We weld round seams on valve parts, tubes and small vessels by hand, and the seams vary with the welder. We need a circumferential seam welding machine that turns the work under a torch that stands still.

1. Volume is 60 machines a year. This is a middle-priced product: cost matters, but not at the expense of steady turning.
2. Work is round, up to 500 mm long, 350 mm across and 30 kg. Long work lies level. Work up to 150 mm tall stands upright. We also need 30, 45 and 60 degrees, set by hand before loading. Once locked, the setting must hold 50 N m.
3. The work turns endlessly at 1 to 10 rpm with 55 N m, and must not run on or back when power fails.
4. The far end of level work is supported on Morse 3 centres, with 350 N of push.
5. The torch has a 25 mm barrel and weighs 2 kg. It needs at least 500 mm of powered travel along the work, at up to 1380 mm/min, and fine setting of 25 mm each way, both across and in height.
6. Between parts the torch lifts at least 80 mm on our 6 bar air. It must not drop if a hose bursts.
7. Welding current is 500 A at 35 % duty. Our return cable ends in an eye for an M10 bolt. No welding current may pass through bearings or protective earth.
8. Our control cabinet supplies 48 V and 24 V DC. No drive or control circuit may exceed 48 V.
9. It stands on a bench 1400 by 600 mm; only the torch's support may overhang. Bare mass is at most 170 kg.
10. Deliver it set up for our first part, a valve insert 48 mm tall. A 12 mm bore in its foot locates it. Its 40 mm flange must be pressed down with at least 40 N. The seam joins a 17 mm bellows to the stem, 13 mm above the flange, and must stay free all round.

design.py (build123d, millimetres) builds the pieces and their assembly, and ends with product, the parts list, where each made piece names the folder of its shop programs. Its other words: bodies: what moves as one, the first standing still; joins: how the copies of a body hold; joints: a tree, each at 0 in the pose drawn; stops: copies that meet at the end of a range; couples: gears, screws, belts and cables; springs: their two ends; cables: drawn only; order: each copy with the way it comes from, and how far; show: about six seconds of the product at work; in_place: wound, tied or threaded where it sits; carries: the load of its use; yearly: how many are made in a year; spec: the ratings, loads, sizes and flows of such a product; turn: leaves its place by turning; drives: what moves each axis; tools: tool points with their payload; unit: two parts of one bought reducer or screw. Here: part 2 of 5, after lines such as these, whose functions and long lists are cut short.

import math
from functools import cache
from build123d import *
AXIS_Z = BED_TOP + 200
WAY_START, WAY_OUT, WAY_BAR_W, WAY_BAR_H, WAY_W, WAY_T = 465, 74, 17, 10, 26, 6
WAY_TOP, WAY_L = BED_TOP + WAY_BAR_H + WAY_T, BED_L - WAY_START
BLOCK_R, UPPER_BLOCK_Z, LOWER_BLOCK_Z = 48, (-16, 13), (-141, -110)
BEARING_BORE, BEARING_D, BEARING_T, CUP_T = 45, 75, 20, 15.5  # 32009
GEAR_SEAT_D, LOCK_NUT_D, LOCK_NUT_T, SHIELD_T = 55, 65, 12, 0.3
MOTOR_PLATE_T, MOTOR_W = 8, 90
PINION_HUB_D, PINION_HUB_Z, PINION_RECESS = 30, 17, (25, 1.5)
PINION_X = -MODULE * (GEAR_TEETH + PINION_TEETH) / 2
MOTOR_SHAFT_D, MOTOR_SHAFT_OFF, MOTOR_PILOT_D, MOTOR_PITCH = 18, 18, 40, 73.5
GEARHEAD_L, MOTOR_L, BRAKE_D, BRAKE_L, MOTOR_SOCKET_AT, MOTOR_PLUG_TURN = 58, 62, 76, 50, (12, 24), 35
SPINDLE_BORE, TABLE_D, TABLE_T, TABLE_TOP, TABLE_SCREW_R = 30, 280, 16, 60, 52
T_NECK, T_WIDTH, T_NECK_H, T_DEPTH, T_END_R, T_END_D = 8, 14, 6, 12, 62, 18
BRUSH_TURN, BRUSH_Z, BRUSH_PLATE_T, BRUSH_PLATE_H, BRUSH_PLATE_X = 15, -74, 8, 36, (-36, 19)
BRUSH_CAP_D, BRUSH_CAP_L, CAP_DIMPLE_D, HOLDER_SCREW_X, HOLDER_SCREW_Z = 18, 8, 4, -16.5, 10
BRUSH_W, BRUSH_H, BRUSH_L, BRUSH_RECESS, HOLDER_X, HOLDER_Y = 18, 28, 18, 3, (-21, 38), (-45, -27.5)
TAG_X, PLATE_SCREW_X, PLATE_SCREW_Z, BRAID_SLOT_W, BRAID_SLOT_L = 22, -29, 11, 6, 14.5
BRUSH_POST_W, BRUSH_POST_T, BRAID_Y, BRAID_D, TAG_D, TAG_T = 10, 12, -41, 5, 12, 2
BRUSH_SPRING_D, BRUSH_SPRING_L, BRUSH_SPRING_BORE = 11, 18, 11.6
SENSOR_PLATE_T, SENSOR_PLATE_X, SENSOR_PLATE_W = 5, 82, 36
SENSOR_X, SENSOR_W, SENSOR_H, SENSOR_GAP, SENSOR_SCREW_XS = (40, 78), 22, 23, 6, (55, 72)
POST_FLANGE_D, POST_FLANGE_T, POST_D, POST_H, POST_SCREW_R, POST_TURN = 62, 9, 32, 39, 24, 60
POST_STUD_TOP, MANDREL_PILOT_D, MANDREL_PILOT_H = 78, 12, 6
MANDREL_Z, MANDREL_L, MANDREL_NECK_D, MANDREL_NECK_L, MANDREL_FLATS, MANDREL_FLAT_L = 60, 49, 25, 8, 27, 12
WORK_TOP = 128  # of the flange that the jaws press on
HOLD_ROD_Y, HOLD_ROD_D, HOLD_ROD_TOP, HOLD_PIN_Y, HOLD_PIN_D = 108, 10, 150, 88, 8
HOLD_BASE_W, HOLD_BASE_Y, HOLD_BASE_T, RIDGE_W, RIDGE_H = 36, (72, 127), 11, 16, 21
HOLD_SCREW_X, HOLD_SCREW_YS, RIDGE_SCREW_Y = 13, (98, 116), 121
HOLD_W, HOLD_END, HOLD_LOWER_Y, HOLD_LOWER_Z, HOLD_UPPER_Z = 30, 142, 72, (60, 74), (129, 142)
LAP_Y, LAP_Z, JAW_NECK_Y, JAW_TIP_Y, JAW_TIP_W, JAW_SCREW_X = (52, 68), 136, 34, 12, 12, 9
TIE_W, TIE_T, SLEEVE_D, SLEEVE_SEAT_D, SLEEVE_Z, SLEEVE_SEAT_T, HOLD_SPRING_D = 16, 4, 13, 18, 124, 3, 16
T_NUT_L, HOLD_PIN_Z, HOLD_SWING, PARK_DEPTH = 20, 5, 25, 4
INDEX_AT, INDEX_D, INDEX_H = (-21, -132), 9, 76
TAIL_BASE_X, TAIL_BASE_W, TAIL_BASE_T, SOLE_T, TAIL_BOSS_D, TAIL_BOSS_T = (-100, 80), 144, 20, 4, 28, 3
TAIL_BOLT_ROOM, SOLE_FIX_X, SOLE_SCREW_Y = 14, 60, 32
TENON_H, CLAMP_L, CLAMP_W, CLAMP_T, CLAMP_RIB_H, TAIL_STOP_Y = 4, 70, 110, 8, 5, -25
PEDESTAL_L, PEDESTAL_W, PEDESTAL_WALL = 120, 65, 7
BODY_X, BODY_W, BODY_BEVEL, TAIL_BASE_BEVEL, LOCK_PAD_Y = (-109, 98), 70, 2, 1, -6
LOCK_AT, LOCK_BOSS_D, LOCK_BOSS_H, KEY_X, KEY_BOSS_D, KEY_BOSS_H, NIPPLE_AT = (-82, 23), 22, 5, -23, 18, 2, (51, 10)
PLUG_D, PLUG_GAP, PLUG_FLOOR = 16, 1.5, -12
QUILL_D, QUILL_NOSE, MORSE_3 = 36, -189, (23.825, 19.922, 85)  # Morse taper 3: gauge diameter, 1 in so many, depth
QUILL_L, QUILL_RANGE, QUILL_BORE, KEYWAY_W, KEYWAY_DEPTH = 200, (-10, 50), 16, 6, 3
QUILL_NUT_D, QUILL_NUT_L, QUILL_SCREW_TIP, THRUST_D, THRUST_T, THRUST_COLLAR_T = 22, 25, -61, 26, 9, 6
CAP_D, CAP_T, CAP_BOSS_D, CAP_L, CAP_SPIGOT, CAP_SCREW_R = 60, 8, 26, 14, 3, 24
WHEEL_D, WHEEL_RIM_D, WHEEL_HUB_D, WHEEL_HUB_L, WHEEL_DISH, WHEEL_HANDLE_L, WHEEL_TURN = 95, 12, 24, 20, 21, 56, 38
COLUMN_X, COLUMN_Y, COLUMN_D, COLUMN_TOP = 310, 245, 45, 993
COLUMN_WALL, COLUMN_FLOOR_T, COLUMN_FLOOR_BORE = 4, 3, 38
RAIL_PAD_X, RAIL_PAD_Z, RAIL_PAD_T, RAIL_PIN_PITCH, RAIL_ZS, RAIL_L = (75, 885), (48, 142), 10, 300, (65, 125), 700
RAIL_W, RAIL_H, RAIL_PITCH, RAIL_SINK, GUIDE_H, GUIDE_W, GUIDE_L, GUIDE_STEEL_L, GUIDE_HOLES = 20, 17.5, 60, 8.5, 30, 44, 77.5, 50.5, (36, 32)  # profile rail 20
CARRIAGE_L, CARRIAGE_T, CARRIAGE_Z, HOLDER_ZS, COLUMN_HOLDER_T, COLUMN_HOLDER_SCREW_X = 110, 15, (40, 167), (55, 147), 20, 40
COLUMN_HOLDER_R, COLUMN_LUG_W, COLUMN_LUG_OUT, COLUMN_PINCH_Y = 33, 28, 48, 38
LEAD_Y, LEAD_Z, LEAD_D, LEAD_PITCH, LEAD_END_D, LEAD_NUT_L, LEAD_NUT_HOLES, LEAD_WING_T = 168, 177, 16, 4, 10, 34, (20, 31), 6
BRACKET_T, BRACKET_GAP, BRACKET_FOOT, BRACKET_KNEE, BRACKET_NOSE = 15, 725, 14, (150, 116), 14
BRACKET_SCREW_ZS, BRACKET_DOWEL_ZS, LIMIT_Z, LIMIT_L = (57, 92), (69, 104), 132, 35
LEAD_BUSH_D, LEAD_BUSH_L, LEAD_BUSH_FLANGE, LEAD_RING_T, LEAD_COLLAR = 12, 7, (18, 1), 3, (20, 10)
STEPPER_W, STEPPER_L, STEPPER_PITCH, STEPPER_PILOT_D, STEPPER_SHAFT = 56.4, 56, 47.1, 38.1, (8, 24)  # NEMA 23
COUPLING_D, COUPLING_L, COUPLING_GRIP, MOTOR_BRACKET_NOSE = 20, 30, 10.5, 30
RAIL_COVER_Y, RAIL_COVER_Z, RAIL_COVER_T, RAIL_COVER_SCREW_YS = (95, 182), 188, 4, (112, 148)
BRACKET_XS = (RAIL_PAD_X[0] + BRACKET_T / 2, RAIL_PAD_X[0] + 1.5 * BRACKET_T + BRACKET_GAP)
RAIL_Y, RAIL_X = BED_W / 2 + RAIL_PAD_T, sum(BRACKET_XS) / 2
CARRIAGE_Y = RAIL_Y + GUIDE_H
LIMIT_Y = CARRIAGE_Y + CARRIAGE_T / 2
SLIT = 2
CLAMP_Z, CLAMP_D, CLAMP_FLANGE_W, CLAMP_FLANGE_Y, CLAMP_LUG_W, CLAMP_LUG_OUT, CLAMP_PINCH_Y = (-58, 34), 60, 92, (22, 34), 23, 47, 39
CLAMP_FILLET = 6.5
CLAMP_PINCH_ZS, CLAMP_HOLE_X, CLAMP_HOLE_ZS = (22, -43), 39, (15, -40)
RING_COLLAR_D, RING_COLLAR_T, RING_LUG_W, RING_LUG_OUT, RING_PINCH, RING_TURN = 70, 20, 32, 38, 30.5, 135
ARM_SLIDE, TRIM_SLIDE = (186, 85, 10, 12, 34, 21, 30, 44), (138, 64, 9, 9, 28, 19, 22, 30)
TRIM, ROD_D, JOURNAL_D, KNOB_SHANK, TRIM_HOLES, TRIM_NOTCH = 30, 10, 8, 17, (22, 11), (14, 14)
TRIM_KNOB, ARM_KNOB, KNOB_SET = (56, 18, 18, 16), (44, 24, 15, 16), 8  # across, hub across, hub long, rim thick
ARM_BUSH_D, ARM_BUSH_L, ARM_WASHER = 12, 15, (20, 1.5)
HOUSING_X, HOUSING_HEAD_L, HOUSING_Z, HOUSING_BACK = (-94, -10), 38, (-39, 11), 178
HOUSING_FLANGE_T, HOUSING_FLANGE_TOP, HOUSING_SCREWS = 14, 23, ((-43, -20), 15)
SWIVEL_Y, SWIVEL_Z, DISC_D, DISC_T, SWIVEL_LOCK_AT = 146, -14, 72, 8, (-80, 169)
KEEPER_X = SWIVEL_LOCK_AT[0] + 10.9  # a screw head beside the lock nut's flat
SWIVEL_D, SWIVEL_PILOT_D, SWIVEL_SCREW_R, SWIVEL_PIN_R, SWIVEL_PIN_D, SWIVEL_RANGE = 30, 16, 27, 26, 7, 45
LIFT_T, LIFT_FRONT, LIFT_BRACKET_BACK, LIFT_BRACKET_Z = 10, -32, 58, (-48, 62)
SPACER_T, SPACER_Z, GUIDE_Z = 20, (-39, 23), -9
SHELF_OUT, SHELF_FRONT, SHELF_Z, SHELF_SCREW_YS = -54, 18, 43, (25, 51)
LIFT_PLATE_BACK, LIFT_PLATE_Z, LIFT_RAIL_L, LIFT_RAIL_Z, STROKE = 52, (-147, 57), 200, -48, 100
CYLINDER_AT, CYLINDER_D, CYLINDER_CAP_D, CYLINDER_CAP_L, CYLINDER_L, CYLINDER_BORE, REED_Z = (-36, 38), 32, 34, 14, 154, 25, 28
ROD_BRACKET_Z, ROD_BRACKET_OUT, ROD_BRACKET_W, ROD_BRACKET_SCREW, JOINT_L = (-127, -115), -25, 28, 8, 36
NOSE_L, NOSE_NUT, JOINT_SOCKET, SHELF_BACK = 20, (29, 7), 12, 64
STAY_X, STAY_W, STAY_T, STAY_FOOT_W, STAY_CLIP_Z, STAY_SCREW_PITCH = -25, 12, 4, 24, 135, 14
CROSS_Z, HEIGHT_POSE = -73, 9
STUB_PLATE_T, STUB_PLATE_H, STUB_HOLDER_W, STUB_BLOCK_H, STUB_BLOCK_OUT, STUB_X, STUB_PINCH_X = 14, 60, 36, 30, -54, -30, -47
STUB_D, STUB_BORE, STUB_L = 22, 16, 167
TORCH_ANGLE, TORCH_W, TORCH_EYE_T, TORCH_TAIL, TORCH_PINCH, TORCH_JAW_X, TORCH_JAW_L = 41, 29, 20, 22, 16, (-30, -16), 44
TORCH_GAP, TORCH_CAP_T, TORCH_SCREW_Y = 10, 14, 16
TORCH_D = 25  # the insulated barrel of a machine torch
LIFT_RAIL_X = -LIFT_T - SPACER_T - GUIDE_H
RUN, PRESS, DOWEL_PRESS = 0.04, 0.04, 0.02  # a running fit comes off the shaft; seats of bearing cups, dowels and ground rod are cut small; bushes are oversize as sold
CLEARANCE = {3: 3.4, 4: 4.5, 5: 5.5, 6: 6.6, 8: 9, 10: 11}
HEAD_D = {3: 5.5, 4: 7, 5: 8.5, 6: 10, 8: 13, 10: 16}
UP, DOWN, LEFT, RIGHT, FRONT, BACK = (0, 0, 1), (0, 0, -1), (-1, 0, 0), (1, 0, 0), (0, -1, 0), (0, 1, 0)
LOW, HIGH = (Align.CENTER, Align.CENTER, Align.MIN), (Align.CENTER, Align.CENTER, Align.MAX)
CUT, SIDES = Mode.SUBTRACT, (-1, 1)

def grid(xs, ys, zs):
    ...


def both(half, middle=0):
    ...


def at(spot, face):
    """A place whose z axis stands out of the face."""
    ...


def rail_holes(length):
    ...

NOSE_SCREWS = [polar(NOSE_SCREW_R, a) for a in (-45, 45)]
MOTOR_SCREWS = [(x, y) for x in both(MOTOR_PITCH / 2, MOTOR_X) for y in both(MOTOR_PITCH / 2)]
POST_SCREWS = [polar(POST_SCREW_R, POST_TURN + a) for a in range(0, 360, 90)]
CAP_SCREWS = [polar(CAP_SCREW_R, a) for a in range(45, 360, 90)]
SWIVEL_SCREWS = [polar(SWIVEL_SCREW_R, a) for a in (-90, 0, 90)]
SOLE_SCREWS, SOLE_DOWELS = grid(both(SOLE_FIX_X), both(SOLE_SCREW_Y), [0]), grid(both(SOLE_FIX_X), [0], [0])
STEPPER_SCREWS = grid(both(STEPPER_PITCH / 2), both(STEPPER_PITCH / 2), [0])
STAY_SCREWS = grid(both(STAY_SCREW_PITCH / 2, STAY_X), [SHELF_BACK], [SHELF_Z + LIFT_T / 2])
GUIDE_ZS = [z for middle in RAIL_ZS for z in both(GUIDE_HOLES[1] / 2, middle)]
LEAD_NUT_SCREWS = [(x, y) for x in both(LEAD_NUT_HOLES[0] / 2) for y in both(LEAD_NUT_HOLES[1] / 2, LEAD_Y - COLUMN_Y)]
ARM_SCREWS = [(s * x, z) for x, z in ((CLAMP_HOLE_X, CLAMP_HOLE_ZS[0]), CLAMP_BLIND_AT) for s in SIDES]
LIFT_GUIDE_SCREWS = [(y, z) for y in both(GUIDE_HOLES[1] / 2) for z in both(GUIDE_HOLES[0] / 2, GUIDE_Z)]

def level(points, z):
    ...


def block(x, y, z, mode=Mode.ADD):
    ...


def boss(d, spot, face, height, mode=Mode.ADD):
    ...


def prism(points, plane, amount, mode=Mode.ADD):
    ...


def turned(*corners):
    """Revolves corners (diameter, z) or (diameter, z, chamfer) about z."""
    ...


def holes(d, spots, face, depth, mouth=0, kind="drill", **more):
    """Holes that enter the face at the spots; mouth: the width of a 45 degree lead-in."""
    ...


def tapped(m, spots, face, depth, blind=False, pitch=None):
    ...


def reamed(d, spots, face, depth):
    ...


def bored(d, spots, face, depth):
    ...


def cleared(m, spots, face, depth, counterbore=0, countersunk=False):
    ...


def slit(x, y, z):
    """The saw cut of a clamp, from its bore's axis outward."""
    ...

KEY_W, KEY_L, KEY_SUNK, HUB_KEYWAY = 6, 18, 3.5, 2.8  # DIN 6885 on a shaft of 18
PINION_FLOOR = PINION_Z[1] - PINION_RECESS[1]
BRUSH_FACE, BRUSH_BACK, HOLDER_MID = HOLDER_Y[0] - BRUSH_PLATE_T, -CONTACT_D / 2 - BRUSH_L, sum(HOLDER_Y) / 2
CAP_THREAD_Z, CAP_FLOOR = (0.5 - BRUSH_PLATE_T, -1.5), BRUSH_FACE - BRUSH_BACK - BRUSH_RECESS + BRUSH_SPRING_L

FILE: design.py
def make_brush_plate():
    (left, right), half, nose = BRUSH_PLATE_X, BRUSH_PLATE_H / 2, 10
    with BuildPart() as plate:
        prism([(left, -half), (right - nose, -half), (right, nose - half), (right, half - nose), (right - nose, half), (left, half)], Plane.XZ.offset(-HOLDER_Y[0]), BRUSH_PLATE_T)
        tapped(16, [(0, BRUSH_FACE, 0)], FRONT, BRUSH_PLATE_T)
        cleared(4, grid([HOLDER_SCREW_X], [BRUSH_FACE], both(HOLDER_SCREW_Z)), FRONT, BRUSH_PLATE_T)
        cleared(5, grid([PLATE_SCREW_X], [BRUSH_FACE], both(PLATE_SCREW_Z)), FRONT, BRUSH_PLATE_T, countersunk=True)
    return plate.part


def make_brush_cap():
    """Goes in last, by hand, and loads the spring; z = 0 is the plate's face."""
    (end, relief), floor = CAP_THREAD_Z, CAP_FLOOR
    with BuildPart() as cap:
        turned((BRUSH_SPRING_BORE, end), (16, end, 0.7), (16, relief), (14.6, relief), (14.6, 0), (BRUSH_CAP_D, 0), (BRUSH_CAP_D, BRUSH_CAP_L, 1), (CAP_DIMPLE_D, BRUSH_CAP_L),
               (0, BRUSH_CAP_L - CAP_DIMPLE_D / 2 * math.tan(math.radians(30))), (0, floor), (BRUSH_SPRING_BORE, floor))
    return cap.part


def make_brush_post():
    """Stands on the lower block, ahead of the cheeks, so that a brush comes out on its plate, with the head in place and its cable on."""
    with BuildPart() as post:
        block(both(BRUSH_POST_W / 2), both(BRUSH_POST_T / 2), (LOWER_BLOCK_Z[1] - BRUSH_Z, BRUSH_PLATE_H / 2))
        tapped(5, grid([0], [-BRUSH_POST_T / 2], both(PLATE_SCREW_Z)), FRONT, BRUSH_POST_T)
    return post.part


def make_brush_holder():
    """Guides the brush over 16.5; the braid's slot allows 8 of wear. The welding cable is bolted to its end."""
    half, (back, mouth) = BRUSH_PLATE_H / 2, HOLDER_Y
    with BuildPart() as holder:
        block(HOLDER_X, HOLDER_Y, both(half))
        with BuildSketch(Plane.XZ.offset(-mouth)):
            RectangleRounded(BRUSH_W + 0.2, BRUSH_H + 0.2, 3.1)
        extrude(amount=mouth - back, mode=CUT)
        block(both(BRAID_SLOT_W / 2), (back, back + BRAID_SLOT_L), (0, half), CUT)
        tapped(4, grid([HOLDER_SCREW_X], [back], both(HOLDER_SCREW_Z)), FRONT, 10, blind=True)
        tapped(6, [(TAG_X, HOLDER_MID, half)], UP, 8.5, blind=True)
        tapped(8, [(HOLDER_X[1], HOLDER_MID, 0)], RIGHT, 14, blind=True)
    return holder.part


def make_sensor_plate():
    heel, wing, half = 24, 39, SENSOR_PLATE_W / 2
    with BuildPart() as plate:
        prism([(heel, -wing), (wing, -wing), (BLOCK_R + 10, -half), (SENSOR_PLATE_X, -half), (SENSOR_PLATE_X, half), (BLOCK_R + 10, half), (wing, wing), (heel, wing)], Plane.XY, SENSOR_PLATE_T)
        tapped(5, level(NOSE_SCREWS, SENSOR_PLATE_T), UP, SENSOR_PLATE_T)
        cleared(4, grid(SENSOR_SCREW_XS, [0], [SENSOR_PLATE_T]), UP, SENSOR_PLATE_T)
    return plate.part


# ======== Job fixture ========
def make_centre_post():
    spigot, relief = SPINDLE_BORE - RUN, POST_H + 5
    with BuildPart() as post:
        turned((0, -4), (spigot, -4, 0.8), (spigot, 0), (POST_FLANGE_D, 0), (POST_FLANGE_D, POST_FLANGE_T, 0.5), (POST_D, POST_FLANGE_T), (POST_D, POST_H, 0.5),
               (16.5, POST_H), (16.5, relief), (20, relief), (20, POST_STUD_TOP, 1.8), (0, POST_STUD_TOP))
        cleared(5, level(POST_SCREWS, POST_FLANGE_T), UP, POST_FLANGE_T)
    return post.part


def make_mandrel():
    neck, pilot = MANDREL_L - MANDREL_NECK_L, MANDREL_L + MANDREL_PILOT_H
    with BuildPart() as mandrel:
        turned((0, 0), (POST_D, 0, 0.5), (POST_D, neck, 0.5), (MANDREL_NECK_D, neck), (MANDREL_NECK_D, MANDREL_L, 0.5), (MANDREL_PILOT_D - 0.1, MANDREL_L),
               (MANDREL_PILOT_D - 0.1, pilot, 1), (0, pilot))
        tapped(20, [(0, 0, 0)], DOWN, 25, blind=True)
        for s in SIDES:
            block((s * MANDREL_FLATS / 2, s * POST_D), both(POST_D), (0, MANDREL_FLAT_L), CUT)
    return mandrel.part


def make_workpiece():
    """A bellows valve insert: cup, flange, bellows and stem."""
    top = WORK_TOP - MANDREL_Z - MANDREL_L
    with BuildPart() as work:
        turned((MANDREL_PILOT_D, 0), (MANDREL_NECK_D, 0), (MANDREL_NECK_D, 3), (POST_D, 3, 3), (POST_D, top - 2), (40, top - 2), (40, top), (17, top), (17, top + 13, 1),
               (10, top + 13), (10, top + 29, 1), (0, top + 29), (0, MANDREL_PILOT_H + 2), (MANDREL_PILOT_D, MANDREL_PILOT_H + 2))
        for z in range(2, 11, 3):
            with BuildSketch(Plane.XY.offset(top + z)):
                Circle(9)
                Circle(7.5, mode=CUT)
            extrude(amount=1, mode=CUT)
    return work.part


def make_index_post():
    with BuildPart() as post:
        turned((0, -10), (6, -10, 0.7), (6, -2), (4.6, -2), (4.6, 0), (INDEX_D, 0), (INDEX_D, INDEX_H, 0.5), (0, INDEX_H))
    return post.part


def make_hold_down_base():
    with BuildPart() as base:
        block(both(HOLD_BASE_W / 2), HOLD_BASE_Y, (0, HOLD_BASE_T))
        block(both(RIDGE_W / 2), HOLD_BASE_Y, (0, RIDGE_H))
        reamed(HOLD_ROD_D - RUN - PRESS, [(0, HOLD_ROD_Y, RIDGE_H)], UP, RIDGE_H)
        reamed(HOLD_PIN_D - DOWEL_PRESS, [(0, HOLD_PIN_Y, RIDGE_H)], UP, RIDGE_H)
        cleared(5, [(0, RIDGE_SCREW_Y, RIDGE_H)], UP, RIDGE_H)
        cleared(4, grid(both(HOLD_SCREW_X), HOLD_SCREW_YS, [HOLD_BASE_T]), UP, HOLD_BASE_T)
    return base.part


def make_t_nut():
    with BuildPart() as nut:
        block(both(T_WIDTH / 2 - 0.3), both(T_NUT_L / 2), (0.5 - T_DEPTH, -T_NECK_H))
        block(both(T_NECK / 2 - 0.15), both(T_NUT_L / 2), (-T_NECK_H, -1))
        tapped(5, [(0, 0, -1)], UP, T_DEPTH - 1.5)
    return nut.part


def make_hold_down_rod():
    with BuildPart() as rod:
        turned((0, 1), (HOLD_ROD_D - RUN, 1, 0.5), (HOLD_ROD_D - RUN, HOLD_ROD_TOP, 0.5), (0, HOLD_ROD_TOP))
        tapped(5, [(0, 0, HOLD_ROD_TOP)], UP, 11, blind=True)
    return rod.part


def make_spring_sleeve():
    seat, length = SLEEVE_SEAT_T, HOLD_ROD_TOP - SLEEVE_Z
    with BuildPart() as sleeve:
        turned((HOLD_ROD_D, 0, 0.5), (SLEEVE_SEAT_D, 0), (SLEEVE_SEAT_D, seat), (SLEEVE_D - RUN, seat), (SLEEVE_D - RUN, length, 0.5), (HOLD_ROD_D, length))
    return sleeve.part


def hold_down_block(y, z, bore):
    block(both(HOLD_W / 2), (y, HOLD_END), z)
    reamed(bore, [(0, HOLD_ROD_Y, z[1])], UP, z[1] - z[0])
    tapped(4, [(HOLD_W / 2, HOLD_ROD_Y, sum(z) / 2)], RIGHT, HOLD_W)


def make_lower_slider():
    """Lifted, it swings aside as far as the groove in its underside goes, and rests on the guide pin's top: the jaw is parked, clear of the work."""
    with BuildPart() as slider:
        hold_down_block(HOLD_LOWER_Y, HOLD_LOWER_Z, HOLD_ROD_D)
        holes(HOLD_PIN_D + 0.2, [(0, HOLD_PIN_Y, HOLD_LOWER_Z[1])], UP, HOLD_LOWER_Z[1] - HOLD_LOWER_Z[0], mouth=0.5)
        with BuildSketch(Plane.XY.offset(HOLD_LOWER_Z[0])):
            with BuildLine(mode=Mode.PRIVATE) as path:
                CenterArc((0, HOLD_ROD_Y), HOLD_ROD_Y - HOLD_PIN_Y, 270 - HOLD_SWING, HOLD_SWING)
            SlotArc(path.wires()[0], HOLD_PIN_D + 0.3)
        extrude(amount=PARK_DEPTH, dir=UP, mode=CUT)
    return slider.part


def make_upper_slider():
    with BuildPart() as slider:
        hold_down_block(LAP_Y[0], HOLD_UPPER_Z, SLEEVE_D)
        block(both(HOLD_W), LAP_Y, (HOLD_UPPER_Z[0], LAP_Z), CUT)
        cleared(4, grid(both(JAW_SCREW_X), [sum(LAP_Y) / 2], [HOLD_UPPER_Z[1]]), UP, HOLD_UPPER_Z[1] - LAP_Z)
    return slider.part


def make_tie():
    with BuildPart() as tie:
        with BuildSketch():
            with Locations((0, HOLD_LOWER_Z[0])):
                Rectangle(TIE_W, HOLD_UPPER_Z[1] - HOLD_LOWER_Z[0], align=(Align.CENTER, Align.MIN))
            with Locations((0, sum(HOLD_LOWER_Z) / 2), (0, sum(HOLD_UPPER_Z) / 2)):
                Circle(CLEARANCE[4] / 2, mode=CUT)
        extrude(amount=TIE_T)
    return tie.part


def make_jaw():
    half, tip, top = HOLD_W / 2, JAW_TIP_W / 2, HOLD_UPPER_Z[1]
    with BuildPart() as jaw:
        prism([(-tip, JAW_TIP_Y), (tip, JAW_TIP_Y), (half, JAW_NECK_Y), (half, LAP_Y[1]), (-half, LAP_Y[1]), (-half, JAW_NECK_Y)], Plane.XY.offset(WORK_TOP), top - WORK_TOP)
        block(both(HOLD_W), (LAP_Y[0] - 0.2, LAP_Y[1]), (LAP_Z, top), CUT)
        tapped(4, grid(both(JAW_SCREW_X), [sum(LAP_Y) / 2], [LAP_Z]), UP, LAP_Z - WORK_TOP)
    return jaw.part


def coil(outer, wire, length):
    with BuildPart() as spring:
        Cylinder(outer / 2, length, align=LOW)
        Cylinder(outer / 2 - wire, length, align=LOW, mode=CUT)
    return spring.part


HOLD_SPRING_WIRE, BRUSH_SPRING_WIRE = 1.4, 1


def make_hold_down_spring():
    return coil(HOLD_SPRING_D, HOLD_SPRING_WIRE, SLEEVE_Z - HOLD_LOWER_Z[1])


def make_brush_spring():
    return coil(BRUSH_SPRING_D, BRUSH_SPRING_WIRE, BRUSH_SPRING_L)


# ======== Tailstock ========
SOLE_Z = WAY_TOP - AXIS_Z
SOLE_TOP, TENON_Z = SOLE_Z + SOLE_T, SOLE_Z - TENON_H
TAIL_BASE_TOP = SOLE_TOP + TAIL_BASE_T


def make_tail_base():
    with BuildPart() as base:
        block(TAIL_BASE_X, both(TAIL_BASE_W / 2), (SOLE_TOP, TAIL_BASE_TOP))
        chamfer(base.edges().group_by(Axis.Z)[-1], TAIL_BASE_BEVEL)
        holes(TAIL_BOLT_ROOM, [(0, 0, TAIL_BASE_TOP)], UP, TAIL_BASE_T)  # the sole keeps the bolt in its middle, with air all round
        tapped(5, level(SOLE_SCREWS, SOLE_TOP), DOWN, 11, blind=True)
        reamed(6 - DOWEL_PRESS, level(SOLE_DOWELS, SOLE_TOP), DOWN, 10)
    return base.part


def make_tail_sole():
    """Insulates the tailstock, and with it the work, from the bed; its screws and dowels lie between the ways."""
    with BuildPart() as sole:
        block(TAIL_BASE_X, both(TAIL_BASE_W / 2), (SOLE_Z, SOLE_TOP))
        for s, end in zip(SIDES, TAIL_BASE_X):  # the clamp plate's rib lies between the two tenons
            block((end - 5 * s, s * (CLAMP_L / 2 + 1)), both(WAY_OUT - WAY_W - 0.05), (TENON_Z, SOLE_Z))
        cleared(10, [(0, 0, SOLE_TOP)], UP, SOLE_T)
        cleared(5, level(SOLE_SCREWS, TENON_Z), DOWN, SOLE_T + TENON_H, counterbore=5)
        reamed(6 + DOWEL_PRESS, level(SOLE_DOWELS, SOLE_TOP), UP, SOLE_T + TENON_H)
    return sole.part


def make_clamp_boss():
    """Insulates the clamp bolt's head from the base."""
    with BuildPart() as pad:
        turned((CLEARANCE[10], 0), (TAIL_BOSS_D, 0), (TAIL_BOSS_D, TAIL_BOSS_T, 0.5), (CLEARANCE[10], TAIL_BOSS_T))
    return pad.part


def make_pedestal():
    """A channel that is open to the front; its back lies on y = 0."""
    with BuildPart() as channel:
        with BuildSketch():
            Rectangle(PEDESTAL_L, PEDESTAL_W, align=(Align.CENTER, Align.MIN))
            with Locations((0, PEDESTAL_WALL)):
                Rectangle(PEDESTAL_L - 2 * PEDESTAL_WALL, PEDESTAL_W, align=(Align.CENTER, Align.MIN), mode=CUT)
        extrude(amount=-BODY_W / 2 - TAIL_BASE_TOP)
    return channel.part


def make_tail_body():
    half = BODY_W / 2
    with BuildPart() as body:
        block(BODY_X, both(half), both(half))
        chamfer(body.edges().filter_by(Axis.X).group_by(Axis.Y)[0], BODY_BEVEL)
        block(both(LOCK_BOSS_D / 2, LOCK_AT[0]), (LOCK_PAD_Y, LOCK_AT[1]), (half, half + KEY_BOSS_H))
        boss(LOCK_BOSS_D, (*LOCK_AT, half), UP, LOCK_BOSS_H)
        boss(KEY_BOSS_D, (KEY_X, 0, half), UP, KEY_BOSS_H)
        for x, end in zip(BODY_X, (LEFT, RIGHT)):
            bored(QUILL_D, [(x, 0, 0)], end, (BODY_X[1] - BODY_X[0]) / 2)
        reamed(PLUG_D, [(*LOCK_AT, half + LOCK_BOSS_H)], UP, half + LOCK_BOSS_H - PLUG_FLOOR)
        tapped(8, [(*LOCK_AT, -half)], DOWN, half + PLUG_FLOOR)
        tapped(8, [(KEY_X, 0, half + KEY_BOSS_H)], UP, half - 10)
        tapped(6, [(*NIPPLE_AT, half)], UP, half - 10)
        tapped(5, [(BODY_X[1], y, z) for y, z in CAP_SCREWS], RIGHT, 10, blind=True)
    return body.part


def make_clamp_plate():
    """Its wings pinch the ways' lips against the sole; its rib stays 1 clear of the sole, so that the bolt's whole pull goes into them."""
    top = CLAMP_T + CLAMP_RIB_H
    with BuildPart() as plate:
        block(both(CLAMP_L / 2), both(CLAMP_W / 2), (0, CLAMP_T))
        block(both(CLAMP_L / 2), both(WAY_OUT - WAY_W - 1), (CLAMP_T, top))
        tapped(10, [(0, 0, top)], UP, top)
    return plate.part


KEYWAY_Z = [KEY_X - QUILL_NOSE - travel for travel in reversed(QUILL_RANGE)]


def make_quill():
    """The nose lies on z = 0, the keyway on +x."""
    (mouth, taper, deep), seat = MORSE_3, QUILL_L - QUILL_NUT_L
    small = mouth - deep / taper
    with BuildPart() as quill:
        turned((mouth, 0), (QUILL_D - RUN, 0, 1.5), (QUILL_D - RUN, QUILL_L, 1), (QUILL_NUT_D, QUILL_L, 0.5), (QUILL_NUT_D, seat), (QUILL_BORE, seat), (QUILL_BORE, deep), (small, deep))
        with BuildSketch(Plane.YZ.offset(QUILL_D / 2)):
            with Locations((0, sum(KEYWAY_Z) / 2)):
                SlotCenterToCenter(KEYWAY_Z[1] - KEYWAY_Z[0], KEYWAY_W, rotation=90)
        extrude(amount=-KEYWAY_DEPTH, mode=CUT)
    return quill.part


def make_quill_nut():
    """Tapped left-hand."""
    with BuildPart() as nut:
        turned((0, 0), (QUILL_NUT_D + 0.05, 0, 1), (QUILL_NUT_D + 0.05, QUILL_NUT_L, 0.5), (0, QUILL_NUT_L))
        tapped(12, [(0, 0, QUILL_NUT_L)], UP, QUILL_NUT_L)
    return nut.part


THRUST_X = BODY_X[1] - CAP_SPIGOT - THRUST_T
WHEEL_X = BODY_X[1] + CAP_L + 0.1
QUILL_THREAD_END = THRUST_X - THRUST_COLLAR_T - 4


def make_quill_screw():
    """Threaded left-hand. Over the quill's last 3 mm inward, its tip pushes the centre out of the taper."""
    collar, end, journal = THRUST_X - THRUST_COLLAR_T, WHEEL_X + WHEEL_HUB_L, 12 - RUN
    with BuildPart() as screw:
        turned((0, QUILL_SCREW_TIP), (12, QUILL_SCREW_TIP, 1.3), (12, QUILL_THREAD_END), (9.4, QUILL_THREAD_END), (9.4, collar), (21, collar), (21, THRUST_X),
               (journal, THRUST_X), (journal, end, 0.5), (0, end))
        block((5, 7), both(6), both(4, WHEEL_X + KNOB_SET), CUT)
    return screw.part


def make_tail_cap():
    with BuildPart() as cap:
        turned((12, -CAP_SPIGOT, 0.5), (QUILL_D - RUN, -CAP_SPIGOT, 0.5), (QUILL_D - RUN, 0), (CAP_D, 0), (CAP_D, CAP_T, 1), (CAP_BOSS_D, CAP_T), (CAP_BOSS_D, CAP_L, 0.5), (12, CAP_L))
        cleared(5, level(CAP_SCREWS, CAP_T), UP, CAP_T)
    return cap.part


PLUG_TOP = BODY_W / 2 + LOCK_BOSS_H + 1


def make_lock_plug():
    """A cotter: the lever draws its scallop down onto the quill."""
    with BuildPart() as plug:
        turned((8.2, PLUG_GAP), (PLUG_D - RUN, PLUG_GAP, 0.3), (PLUG_D - RUN, PLUG_TOP, 0.5), (8.2, PLUG_TOP))
        boss(QUILL_D, (-PLUG_D, -LOCK_AT[1], 0), RIGHT, 2 * PLUG_D, CUT)
    return plug.part


# ======== Column traverse ========
def make_carriage_plate():
    with BuildPart() as plate:
        block(both(CARRIAGE_L / 2), (0, CARRIAGE_T), CARRIAGE_Z)
        cleared(5, grid(both(GUIDE_HOLES[0] / 2), [CARRIAGE_T], GUIDE_ZS), BACK, CARRIAGE_T, counterbore=8)
        cleared(8, grid(both(COLUMN_HOLDER_SCREW_X), [0], [z + COLUMN_HOLDER_T / 2 for z in HOLDER_ZS]), FRONT, CARRIAGE_T, counterbore=8.5)
    return plate.part

def pinch(m, spot, face, grip, slit_at, depth):
    """A screw across a slit: clearance up to the slit, which is slit_at below the face, and thread beyond."""
    beyond = Vector(spot) - Vector(face) * slit_at
    cleared(m, [spot], face, slit_at, counterbore=slit_at - grip if grip else 0)
    tapped(m, [tuple(beyond)], face, depth - slit_at)


def column_holder(floor):
    """The column's axis is the origin."""
    heel, half, lug, middle = CARRIAGE_Y + CARRIAGE_T - COLUMN_Y, CARRIAGE_L / 2, COLUMN_LUG_W / 2, COLUMN_HOLDER_T / 2
    with BuildSketch() as outline:
        Circle(COLUMN_HOLDER_R)
        Polygon((-half, heel), (half, heel), (half, heel + 25), (COLUMN_HOLDER_R, 0), (-COLUMN_HOLDER_R, 0), (-half, heel + 25), align=None)
        Rectangle(COLUMN_LUG_W, COLUMN_LUG_OUT, align=(Align.CENTER, Align.MIN))
        fillet([v for v in outline.vertices() if abs(abs(v.X) - lug) < 0.01 and v.Y < COLUMN_HOLDER_R], 8.5)
    extrude(outline.sketch, COLUMN_HOLDER_T, dir=UP)
    bored(COLUMN_D, [(0, 0, COLUMN_HOLDER_T)], UP, COLUMN_HOLDER_T - floor)
    slit(both(SLIT / 2), (0, COLUMN_LUG_OUT), (0, COLUMN_HOLDER_T))
    pinch(6, (lug, COLUMN_PINCH_Y + 2, middle), RIGHT, 0, lug, COLUMN_LUG_W)
    tapped(8, grid(both(COLUMN_HOLDER_SCREW_X), [heel], [middle]), FRONT, 16, blind=True)


def make_column_holder():
    with BuildPart() as holder:
        column_holder(0)
        tapped(5, level(LEAD_NUT_SCREWS, COLUMN_HOLDER_T), UP, 10, blind=True)
    return holder.part


def make_column_socket():
    """The lower holder: the column stands on its floor, and the conduits pass through it."""
    with BuildPart() as socket:
        column_holder(COLUMN_FLOOR_T)
        bored(COLUMN_FLOOR_BORE, [(0, 0, 0)], DOWN, COLUMN_FLOOR_T)
    return socket.part


def rail_bracket(nose, *top):
    """Lies flat, in the bed's y and z; two dowels place it on the rail pad."""
    foot, (knee_y, knee_z), middle = RAIL_Y + BRACKET_FOOT, BRACKET_KNEE, BRACKET_T / 2
    with BuildSketch() as outline:
        Polygon((RAIL_Y, RAIL_PAD_Z[0]), (foot, RAIL_PAD_Z[0]), (foot, knee_z), (knee_y, knee_z), (LEAD_Y + nose, LEAD_Z - nose), *top, align=None)
        fillet([v for v in outline.vertices() if abs(v.X - foot) < 0.01 and v.Y > RAIL_PAD_Z[0] + 1], 6)
    extrude(outline.sketch, BRACKET_T, dir=UP)
    cleared(6, grid([foot], BRACKET_SCREW_ZS, [middle]), RIGHT, BRACKET_FOOT)
    reamed(5 + DOWEL_PRESS, grid([foot], BRACKET_DOWEL_ZS, [middle]), RIGHT, BRACKET_FOOT)


def make_screw_bracket():
    with BuildPart() as bracket:
        rail_bracket(BRACKET_NOSE, (LEAD_Y + BRACKET_NOSE, RAIL_COVER_Z), (RAIL_Y, RAIL_COVER_Z))
        reamed(LEAD_BUSH_D, [(LEAD_Y, LEAD_Z, BRACKET_T)], UP, BRACKET_T)
        tapped(12, [(LIMIT_Y, LIMIT_Z, BRACKET_T)], UP, BRACKET_T, pitch=1)
        tapped(5, grid(RAIL_COVER_SCREW_YS, [RAIL_COVER_Z], [BRACKET_T / 2]), BACK, 10, blind=True)
    return bracket.part


def make_motor_bracket():
    nose = MOTOR_BRACKET_NOSE
    with BuildPart() as bracket:
        rail_bracket(nose, (LEAD_Y + nose, LEAD_Z + nose), (LEAD_Y - nose, LEAD_Z + nose), (RAIL_Y, LEAD_Z - nose))
        bored(STEPPER_PILOT_D, [(LEAD_Y, LEAD_Z, BRACKET_T)], UP, BRACKET_T)
        tapped(4, [(LEAD_Y + y, LEAD_Z + z, BRACKET_T) for y, z, _ in STEPPER_SCREWS], UP, BRACKET_T)
        boss(18, (LIMIT_Y, LIMIT_Z - 2, 0), UP, BRACKET_T, CUT)  # the limit switch's plug passes
    return bracket.part


def make_rail_cover():
    with BuildPart() as cover:
        block((RAIL_PAD_X[0], RAIL_PAD_X[1] - BRACKET_T - 1), RAIL_COVER_Y, (0, RAIL_COVER_T))
        with Locations(*grid(BRACKET_XS, RAIL_COVER_SCREW_YS, [RAIL_COVER_T])):
            Hole(CLEARANCE[5] / 2)
    return cover.part


COLUMN_Z = HOLDER_ZS[0] + COLUMN_FLOOR_T
COLUMN_L = COLUMN_TOP - COLUMN_Z


def make_column():
    """Both ends are chamfered: outside for the clamps, inside for the conduits."""
    bore, outside = COLUMN_D - 2 * COLUMN_WALL, COLUMN_D - RUN
    with BuildPart() as column:
        turned((bore, 0, 1.5), (outside, 0, 0.8), (outside, COLUMN_L, 0.8), (bore, COLUMN_L, 1.5))
    return column.part


# ======== Arm ========
def make_column_collar():
    lug, middle = RING_LUG_W / 2, RING_COLLAR_T / 2
    with BuildPart() as collar:
        with BuildSketch() as outline:
            Circle(RING_COLLAR_D / 2)
            Rectangle(RING_LUG_W, RING_LUG_OUT, align=(Align.CENTER, Align.MIN))
            fillet([v for v in outline.vertices() if abs(abs(v.X) - lug) < 0.01 and v.Y < RING_COLLAR_D / 2], 6.5)
        extrude(amount=RING_COLLAR_T, dir=UP)
        bored(COLUMN_D, [(0, 0, RING_COLLAR_T)], UP, RING_COLLAR_T)
        slit(both(SLIT / 2), (0, RING_LUG_OUT), (0, RING_COLLAR_T))
        pinch(6, (RING_COLLAR_D / 2 - 8, RING_PINCH, middle), RIGHT, 10, RING_COLLAR_D / 2 - 8, RING_COLLAR_D - 20)
    return collar.part


def make_column_clamp():
    (bottom, top), lug, back = CLAMP_Z, CLAMP_LUG_W / 2, CLAMP_FLANGE_Y[1]
    with BuildPart() as clamp:
        with BuildSketch(Plane.XY.offset(bottom)) as outline:
            Circle(CLAMP_D / 2)
            Rectangle(CLAMP_LUG_W, CLAMP_LUG_OUT, align=(Align.CENTER, Align.MAX))
            with Locations((0, back)):
                Rectangle(CLAMP_FLANGE_W, back - CLAMP_FLANGE_Y[0], align=(Align.CENTER, Align.MAX))
            fillet([v for v in outline.vertices() if abs(math.hypot(v.X, v.Y) - CLAMP_D / 2) < 0.01 and abs(v.Y) > 1], CLAMP_FILLET)
        extrude(amount=top - bottom, dir=UP)
        bored(COLUMN_D, [(0, 0, top)], UP, top - bottom)
        slit(both(SLIT / 2), (-CLAMP_LUG_OUT, 0), CLAMP_Z)
        for z in CLAMP_PINCH_ZS:
            pinch(6, (-lug, -CLAMP_PINCH_Y, z), LEFT, 0, lug, CLAMP_LUG_W)
        tapped(6, [(-lug, -CLAMP_PINCH_Y, sum(CLAMP_PINCH_ZS) / 2)], LEFT, lug + SLIT / 2 + 0.2, blind=True)  # the jack screw, which opens the clamp
        tapped(6, grid(both(CLAMP_HOLE_X), [back], CLAMP_HOLE_ZS), BACK, back - CLAMP_FLANGE_Y[0])
        tapped(6, [(x, back, z) for x, z in ARM_SCREWS[2:]], BACK, 9, blind=True)
    return clamp.part


def slide_frame(slide):
    """A U that carries two rods and a screw along x; the knob is at -x."""
    length, width, base, end, height, rod_z, rod_y, _ = slide
    Box(length, width, height, align=LOW)
    block(both(length / 2 - end), both(width), (base, height), CUT)
    for s, face, journal in ((-1, LEFT, ROD_D), (1, RIGHT, JOURNAL_D)):
        reamed(ROD_D, grid([s * length / 2], both(rod_y), [rod_z]), face, end)
        reamed(journal, [(s * length / 2, 0, rod_z)], face, end)


def carriage_length(slide):
    return slide[0] - 2 * slide[3] - 2 * TRIM


def slide_carriage(slide, bore):
    _, width, base, _, _, rod_z, rod_y, top = slide
    length = carriage_length(slide)
    block(both(length / 2), both(width / 2), (base + 1, top))
    reamed(bore, grid([-length / 2], both(rod_y), [rod_z]), LEFT, length)
    tapped(10, [(-length / 2, 0, rod_z)], LEFT, 25)
    holes(11, [(length / 2, 0, rod_z)], RIGHT, length - 25, kind="counterbore")


def slide_rod(slide):
    half = slide[0] / 2
    with BuildPart() as rod:
        turned((0, -half), (ROD_D - RUN, -half, 0.5), (ROD_D - RUN, half, 0.5), (0, half))
        tapped(5, [(0, 0, half)], UP, 11, blind=True)
        tapped(5, [(0, 0, -half)], DOWN, 11, blind=True)
    return rod.part


def slide_thread(slide):
    """From where to where the slide's screw is threaded."""
    inner = slide[0] / 2 - slide[3]
    return -inner, inner - 0.1


def slide_screw(slide, washer=0):
    half, (start, shoulder) = slide[0] / 2, slide_thread(slide)
    knob = -half - washer
    with BuildPart() as screw:
        turned((0, knob - KNOB_SHANK), (ROD_D - RUN, knob - KNOB_SHANK, 0.5), (ROD_D - RUN, start - 3), (7.8, start - 3), (7.8, start), (10, start), (10, shoulder - 1),
               (JOURNAL_D - RUN, shoulder), (JOURNAL_D - RUN, half + 0.1, 0.4), (0, half + 0.1))
        tapped(4, [(0, 0, half + 0.1)], UP, 9, blind=True)
        block((4, 6), both(5), both(4, knob - KNOB_SET), CUT)
    return screw.part


def make_arm_frame():
    with BuildPart() as frame:
        slide_frame(ARM_SLIDE)
        cleared(6, [(x, -z, ARM_SLIDE[2]) for x, z in ARM_SCREWS], UP, ARM_SLIDE[2], counterbore=6.2)
    return frame.part


def make_arm_carriage():
    with BuildPart() as carriage:
        slide_carriage(ARM_SLIDE, ARM_BUSH_D)
        tapped(6, grid(HOUSING_SCREWS[0], both(HOUSING_SCREWS[1]), [ARM_SLIDE[7]]), UP, 13, blind=True)
    return carriage.part


def make_arm_rod():
    return slide_rod(ARM_SLIDE)


def make_arm_screw():
    return slide_screw(ARM_SLIDE, ARM_WASHER[1])


def make_trim_frame():
    with BuildPart() as frame:
        slide_frame(TRIM_SLIDE)
        cleared(5, grid(both(TRIM_HOLES[1]), both(TRIM_HOLES[0]), [TRIM_SLIDE[2]]), UP, TRIM_SLIDE[2], counterbore=5.2)
    return frame.part


def make_trim_carriage():
    with BuildPart() as carriage:
        slide_carriage(TRIM_SLIDE, ROD_D)
        with BuildSketch():
            with Locations(*grid([0], both(TRIM_SLIDE[1] / 2), [0])):
                RectangleRounded(TRIM_NOTCH[0], 2 * TRIM_NOTCH[1] + 6, 4.2)
        extrude(amount=TRIM_SLIDE[7], mode=CUT)
        tapped(5, grid(both(TRIM_HOLES[0]), both(TRIM_HOLES[1]), [TRIM_SLIDE[7]]), UP, 10, blind=True)
    return carriage.part


def make_trim_rod():
    return slide_rod(TRIM_SLIDE)


def make_trim_screw():
    return slide_screw(TRIM_SLIDE)


HOUSING_Y = CLAMP_FLANGE_Y[1] + ARM_SLIDE[7]


def make_swivel_housing():
    """The lock lever drops in from above. Its nut is run up until the lever is tight where the hand wants it, and a screw's head then keeps the nut from turning."""
    (left, right), (bottom, top) = HOUSING_X, HOUSING_Z
    with BuildPart() as housing:
        block((left, left + HOUSING_HEAD_L), (HOUSING_Y, HOUSING_BACK), HOUSING_Z)
        block(HOUSING_X, (HOUSING_Y, HOUSING_Y + HOUSING_FLANGE_T), (bottom, HOUSING_FLANGE_TOP))
        bored(SWIVEL_D, [(left, SWIVEL_Y, SWIVEL_Z)], LEFT, HOUSING_HEAD_L)
        slit((left, left + HOUSING_HEAD_L), (SWIVEL_Y, HOUSING_BACK), both(SLIT / 2, SWIVEL_Z))
        cleared(8, [(*SWIVEL_LOCK_AT, top)], UP, top - bottom)
        tapped(5, [(KEEPER_X, SWIVEL_LOCK_AT[1], bottom)], DOWN, 10, blind=True)
        tapped(4, [(left, SWIVEL_Y - SWIVEL_PIN_R, SWIVEL_Z)], LEFT, 9, blind=True)
        cleared(6, grid(HOUSING_SCREWS[0], [HOUSING_Y], both(HOUSING_SCREWS[1])), FRONT, HOUSING_FLANGE_T)
    return housing.part


SWIVEL_END = DISC_T + HOUSING_HEAD_L + 0.1


def make_swivel_disc():
    """Its z is the lift's x; the slot, which limits the swivel, lies toward -x."""
    with BuildPart() as disc:
        turned((0, -3), (SWIVEL_PILOT_D - RUN, -3, 0.5), (SWIVEL_PILOT_D - RUN, 0), (DISC_D, 0, 0.5), (DISC_D, DISC_T, 0.5), (SWIVEL_D - RUN, DISC_T),
               (SWIVEL_D - RUN, SWIVEL_END, 1), (0, SWIVEL_END))
        with BuildSketch():
            with BuildLine(mode=Mode.PRIVATE) as path:
                CenterArc((0, 0), SWIVEL_PIN_R, 180 - SWIVEL_RANGE, 2 * SWIVEL_RANGE)
            SlotArc(path.wires()[0], SWIVEL_PIN_D + 0.3)
        extrude(amount=DISC_T, dir=UP, mode=CUT)
        cleared(6, level(SWIVEL_SCREWS, DISC_T), UP, DISC_T, countersunk=True)
        tapped(8, [(0, 0, SWIVEL_END)], UP, 16, blind=True)
    return disc.part


def make_swivel_washer():
    with BuildPart() as washer:
        turned((CLEARANCE[8], 0), (SWIVEL_D + 8, 0), (SWIVEL_D + 8, 4, 0.5), (CLEARANCE[8], 4))
    return washer.part


# ======== Lift ========
def make_lift_bracket():
    with BuildPart() as bracket:
        block((-LIFT_T, 0), (LIFT_FRONT, LIFT_BRACKET_BACK), LIFT_BRACKET_Z)
        reamed(SWIVEL_PILOT_D, [(0, 0, 0)], RIGHT, LIFT_T)
        tapped(6, [(0, y, z) for y, z in SWIVEL_SCREWS], RIGHT, LIFT_T)
        cleared(5, [(0, y, z) for y, z in LIFT_GUIDE_SCREWS] + grid([0], SHELF_SCREW_YS, [SHELF_Z + LIFT_T / 2]), RIGHT, LIFT_T, counterbore=5)
    return bracket.part


def make_lift_spacer():
    with BuildPart() as spacer:
        block((-LIFT_T - SPACER_T, -LIFT_T), both(GUIDE_W / 2), SPACER_Z)
        cleared(5, [(-LIFT_T, y, z) for y, z in LIFT_GUIDE_SCREWS], RIGHT, SPACER_T)
    return spacer.part


def make_cylinder_shelf():
    with BuildPart() as shelf:
        block((SHELF_OUT, -LIFT_T), (SHELF_FRONT, SHELF_BACK), (SHELF_Z, SHELF_Z + LIFT_T))
        holes(22.5, [(*CYLINDER_AT, SHELF_Z + LIFT_T)], UP, LIFT_T, mouth=0.5)  # the cylinder's nose, M22 x 1.5: its own nut holds it, with the ports to the rear
        tapped(4, STAY_SCREWS, BACK, 8, blind=True)
        tapped(5, grid([-LIFT_T], SHELF_SCREW_YS, [SHELF_Z + LIFT_T / 2]), RIGHT, 9, blind=True)
    return shelf.part


def make_hose_stay():
    """Stands behind the cylinder; its clip takes the conduits' pull off the fittings and the reed switch."""
    with BuildPart() as stay:
        block(both(STAY_FOOT_W / 2, STAY_X), (SHELF_BACK, SHELF_BACK + STAY_T), (SHELF_Z, SHELF_Z + LIFT_T))
        block(both(STAY_W / 2, STAY_X), (SHELF_BACK, SHELF_BACK + STAY_T), (SHELF_Z, STAY_CLIP_Z + STAY_W / 2))
        cleared(4, [(x, y + STAY_T, z) for x, y, z in STAY_SCREWS], BACK, STAY_T)
        tapped(5, [(STAY_X, SHELF_BACK + STAY_T, STAY_CLIP_Z)], BACK, STAY_T)
    return stay.part


LIFT_PLATE_X = LIFT_RAIL_X - LIFT_T
ROD_BRACKET_YS = both(ROD_BRACKET_SCREW, CYLINDER_AT[1])


def make_lift_plate():
    with BuildPart() as plate:
        block((LIFT_PLATE_X, LIFT_RAIL_X), (LIFT_FRONT, LIFT_PLATE_BACK), LIFT_PLATE_Z)
        tapped(5, grid([LIFT_PLATE_X], [0], [LIFT_RAIL_Z + z for z in rail_holes(LIFT_RAIL_L)]), LEFT, LIFT_T)
        tapped(5, grid([LIFT_PLATE_X], both(TRIM_HOLES[1]), both(TRIM_HOLES[0], CROSS_Z)), LEFT, LIFT_T)
        cleared(5, grid([LIFT_PLATE_X], ROD_BRACKET_YS, [sum(ROD_BRACKET_Z) / 2]), LEFT, LIFT_T, counterbore=5.2)
    return plate.part


def make_rod_bracket():
    with BuildPart() as bracket:
        block((LIFT_RAIL_X, ROD_BRACKET_OUT), both(ROD_BRACKET_W / 2, CYLINDER_AT[1]), ROD_BRACKET_Z)
        tapped(8, [(*CYLINDER_AT, ROD_BRACKET_Z[1])], UP, ROD_BRACKET_Z[1] - ROD_BRACKET_Z[0])
        tapped(5, grid([LIFT_RAIL_X], ROD_BRACKET_YS, [sum(ROD_BRACKET_Z) / 2]), LEFT, 9, blind=True)
    return bracket.part


def make_stub_holder():
    half, top = STUB_HOLDER_W / 2, STUB_BLOCK_H / 2
    with BuildPart() as holder:
        block((-STUB_PLATE_T, 0), both(half), both(STUB_PLATE_H / 2))
        block((STUB_BLOCK_OUT, 0), both(half), both(top))
        reamed(STUB_D, [(STUB_X, -half, 0)], FRONT, STUB_HOLDER_W)
        slit((STUB_BLOCK_OUT, STUB_X), both(half), both(SLIT / 2))
        pinch(6, (STUB_PINCH_X, 0, top), UP, 0, top, STUB_BLOCK_H)
        cleared(5, grid([-STUB_PLATE_T], both(TRIM_HOLES[1]), both(TRIM_HOLES[0])), LEFT, STUB_PLATE_T)
    return holder.part


def make_stub():
    with BuildPart() as stub:
        turned((STUB_BORE, 0), (STUB_D - RUN, 0, 0.8), (STUB_D - RUN, STUB_L, 0.8), (STUB_BORE, STUB_L))
    return stub.part


TORCH_X = TORCH_JAW_X[0] - TORCH_GAP / 2


def torch_seat(x):
    boss(TORCH_D, (x, 0, -TORCH_W / 2), UP, TORCH_W, CUT)


def make_torch_clamp():
    """The stub runs along y through the origin; the torch lies along z."""
    half, top = TORCH_EYE_T / 2, TORCH_W / 2
    with BuildPart() as clamp:
        block((TORCH_JAW_X[1], TORCH_TAIL), both(half), both(top))
        block(TORCH_JAW_X, both(TORCH_JAW_L / 2), both(top))
        torch_seat(TORCH_X)
        reamed(STUB_D, [(0, -half, 0)], FRONT, TORCH_EYE_T)
        slit((0, TORCH_TAIL), both(half), both(SLIT / 2))
        pinch(5, (TORCH_PINCH, 0, -top), DOWN, 0, top, TORCH_W)
        tapped(6, grid([TORCH_JAW_X[0]], both(TORCH_SCREW_Y), [0]), LEFT, TORCH_JAW_X[1] - TORCH_JAW_X[0])
    return clamp.part


def make_torch_cap():
    with BuildPart() as cap:
        block((-TORCH_CAP_T, 0), both(TORCH_JAW_L / 2), both(TORCH_W / 2))
        torch_seat(TORCH_GAP / 2)
        cleared(6, grid([-TORCH_CAP_T], both(TORCH_SCREW_Y), [0]), LEFT, TORCH_CAP_T)
    return cap.part


# ======== Bought parts ========
def hexagon(across, z, mode=Mode.ADD):
    with BuildSketch(Plane.XY.offset(z[0])) as outline:
        RegularPolygon(across / 2, 6, major_radius=False)
    extrude(outline.sketch, z[1] - z[0], dir=UP, mode=mode)


@cache
def standard(designation):
    """A screw, nut, washer or dowel by its standard and size."""
    norm, size = designation.split()[-2:]
    d, length = [*map(float, size.lstrip("M").split("x")), 0][:2]  # a nut's second figure is its pitch
    with BuildPart() as part:
        if norm in ("ISO4762", "ISO7380", "ISO7045", "ISO7046", "ISO10642"):
            head = {"ISO4762": [(d, 0), (HEAD_D[d], 0), (HEAD_D[d], d, 0.1 * d)], "ISO7380": [(d, 0), (1.9 * d, 0), (1.7 * d, 0.25 * d), (0.9 * d, 0.55 * d)],
                    "ISO7045": [(d, 0), (2 * d, 0), (2 * d, 0.35 * d), (1.2 * d, 0.77 * d)], "ISO7046": [(d, -0.55 * d), (2.1 * d, 0)],
                    "ISO10642": [(d, -0.62 * d), (2.24 * d, 0)]}[norm]
            turned((0, -length), (d, -length, 0.1 * d), *head, (0, head[-1][1]))
            recess = (head[-1][1] - 0.45 * d, head[-1][1])
            if norm in ("ISO7045", "ISO7046"):
                with PolarLocations(0, 2, angular_range=180):
                    block(both(0.5 * d), both(0.1 * d), recess, CUT)
            else:
                hexagon(0.6 * d, recess, CUT)
        elif norm in ("ISO4026", "ISO4028"):
            tip = [(KEYWAY_W - 0.1, -length), (KEYWAY_W - 0.1, 4 - length), (d, 4 - length)] if norm == "ISO4028" else [(d, -length, 0.1 * d)]
            turned((0, -length), *tip, (d, 0), (0, 0))
            hexagon(d / 2, (-d / 2, 0), CUT)
        elif norm in ("ISO4032", "ISO4035"):
            across, height = {5: (8, 4.7), 6: (10, 5.2), 8: (13, 6.8), 10: (16, 5), 20: (30, 10)}[d]
            hexagon(across, (0, height))
            Cylinder(d / 2, height, align=LOW, mode=CUT)
        elif norm == "ISO2338":
            turned((0, 0), (d, 0, 0.1 * d), (d, length, 0.1 * d), (0, length))
        else:
            bore, outside, thick = {"ISO7089": {4: (4.3, 9, 0.8), 6: (6.4, 12, 1.6), 8: (8.4, 16, 1.6), 10: (10.5, 20, 2)}, "ISO7093": {4: (4.3, 12, 1), 5: (5.3, 15, 1)},
                                    "ISO7094": {6: (6.6, 22, 2)}}[norm][d]
            turned((bore, 0), (outside, 0), (outside, thick), (bore, thick))
    return part.part


def ring(bore, outside, length):
    with BuildPart() as part:
        turned((bore, 0), (outside, 0), (outside, length), (bore, length))
    return part.part


def flanged_bush(bore, outside, length, flange):
    """The flange lies on z = 0; length: of the sleeve below it."""
    with BuildPart() as bush:
        turned((bore, -length), (outside, -length, 0.3), (outside, 0), (flange[0], 0), flange, (bore, flange[1]))
    return bush.part


def make_bearing_cup():
    with BuildPart() as cup:
        turned((63, 0), (BEARING_D, 0, 1), (BEARING_D, CUP_T), (71.4, CUP_T))
    return cup.part


def make_bearing_cone():
    """With its rollers, and its cage, which stands out behind the cup."""
    with BuildPart() as cone:
        turned((BEARING_BORE, 0), (52, 0), (52, 1.5), (57, 1.5), (57, -2), (61, -2), (63.75, 1.5), (71.35, CUP_T), (70, 18), (58, 18), (58, BEARING_T), (BEARING_BORE, BEARING_T, 1))
    return cone.part


def make_bearing_shield():
    """A dished spring-steel ring, clamped on the cone's back, whose rim closes on the cup."""
    bore, top, rim = BEARING_BORE + 0.1, BEARING_T + SHIELD_T, CUP_T + 0.05
    with BuildPart() as shield:
        turned((bore, BEARING_T), (67.8, BEARING_T), (73, 17.3), (73, rim), (73.6, rim), (73.6, 17.5), (68, top), (bore, top))
    return shield.part


def make_lip_seal(shaft, outside, width):
    """As sold, the lip is under the shaft's size and the rubber jacket over the bore's."""
    lip, jacket = shaft - 0.6, outside + 0.3
    with BuildPart() as seal:
        turned((lip, width - 2), (shaft + 3, 0), (jacket, 0), (jacket, width), (outside - 2, width), (outside - 2, 1.5), (shaft + 4, 1.5), (shaft + 3, width), (lip, width))
    return seal.part


def make_lock_nut():
    with BuildPart() as nut:
        turned((BEARING_BORE, 0), (LOCK_NUT_D, 0, 0.5), (LOCK_NUT_D, LOCK_NUT_T - 0.5), (57, LOCK_NUT_T - 0.5), (57, LOCK_NUT_T), (BEARING_BORE, LOCK_NUT_T))
        with PolarLocations(LOCK_NUT_D / 2, 4):
            Box(5, 6, 4, align=LOW, mode=CUT)
    return nut.part


STUB_OUT, PLUG_SEAT, PLUG_NUT_L = 9, 2, 12  # a round socket's stub; the gap under its plug's nut, and the nut


def socket_stub(d, spot, face):
    """A threaded, keyed socket of IEC 61076-2: M8 or M12."""
    boss(d, spot, face, STUB_OUT)
    boss(d - 2, Vector(spot) + Vector(face) * PLUG_SEAT, face, STUB_OUT, CUT)
    with Locations(at(spot, face)):
        block(both(0.5), (d / 2 - 2, d / 2 - 0.5), (0, STUB_OUT - 1))


PLUG_L, PLUG_OUT, PLUG_REACH = 40, 22, 27


def make_plug(d, length, angled=False):
    """Moulded on its lead; z = 0 is the foot of the socket."""
    nut, body = PLUG_SEAT + PLUG_NUT_L, d + 1
    with BuildPart() as plug:
        turned((0, 3), (d - 4.4, 3), (d - 4.4, STUB_OUT + 0.5), (d, STUB_OUT + 0.5), (d, PLUG_SEAT), (d + 3, PLUG_SEAT, 0.5), (d + 3, nut, 0.5), (body, nut),
               (body if angled else d - 2, length, 1), (0, length))
        if angled:
            boss(d - 1, (0, 0, PLUG_OUT), RIGHT, PLUG_REACH)
    return plug.part


MOTOR_END = -GEARHEAD_L - MOTOR_L - BRAKE_L
MOTOR_SOCKETS = grid(both(MOTOR_SOCKET_AT[0], MOTOR_SHAFT_OFF), [MOTOR_SOCKET_AT[1]], [MOTOR_END])  # power and brake, encoder


def make_gearmotor_case():
    """Gearbox, motor, and the cover of brake and encoder. The mounting face lies on z = 0, and the output shaft on the z axis."""
    centre = (MOTOR_SHAFT_OFF, 0)
    with BuildPart() as case:
        with BuildSketch():
            with Locations(centre):
                RectangleRounded(MOTOR_W, MOTOR_W, 5)
        extrude(amount=-GEARHEAD_L)
        boss(MOTOR_W - 2, (*centre, -GEARHEAD_L), DOWN, MOTOR_L)
        boss(BRAKE_D, (*centre, MOTOR_END), UP, BRAKE_L)
        boss(MOTOR_PILOT_D - RUN, (0, 0, 0), UP, 3)
        boss(20, (0, 0, 3), DOWN, 30, CUT)
        cleared(6, [(x - PINION_X, y, 0) for x, y in MOTOR_SCREWS], UP, GEARHEAD_L)
        for place in MOTOR_SOCKETS:
            socket_stub(12, place, DOWN)
    return case.part


def key_shape(z):
    with BuildSketch(Plane.YZ.offset(MOTOR_SHAFT_D / 2 - KEY_SUNK)) as outline:
        with Locations((0, z)):
            SlotOverall(KEY_L, KEY_W, rotation=90)
    return outline.sketch


KEY_Z, SHAFT_SHOULDER, SHAFT_END = (z - UPPER_BLOCK_Z[1] for z in ((PINION_HUB_Z + PINION_FLOOR) / 2, PINION_HUB_Z, PINION_FLOOR - 0.3))


def make_gearmotor_shaft():
    with BuildPart() as shaft:
        turned((0, -26.9), (19.95, -26.9), (19.95, SHAFT_SHOULDER), (MOTOR_SHAFT_D - 0.02, SHAFT_SHOULDER), (MOTOR_SHAFT_D - 0.02, SHAFT_END, 0.3), (0, SHAFT_END))
        extrude(key_shape(KEY_Z), KEY_W, dir=RIGHT, mode=CUT)
        holes(6, [(0, 0, SHAFT_END)], UP, 14)
    return shaft.part


def make_key():
    with BuildPart() as key:
        extrude(key_shape(KEY_Z), KEY_W, dir=RIGHT)
    return key.part
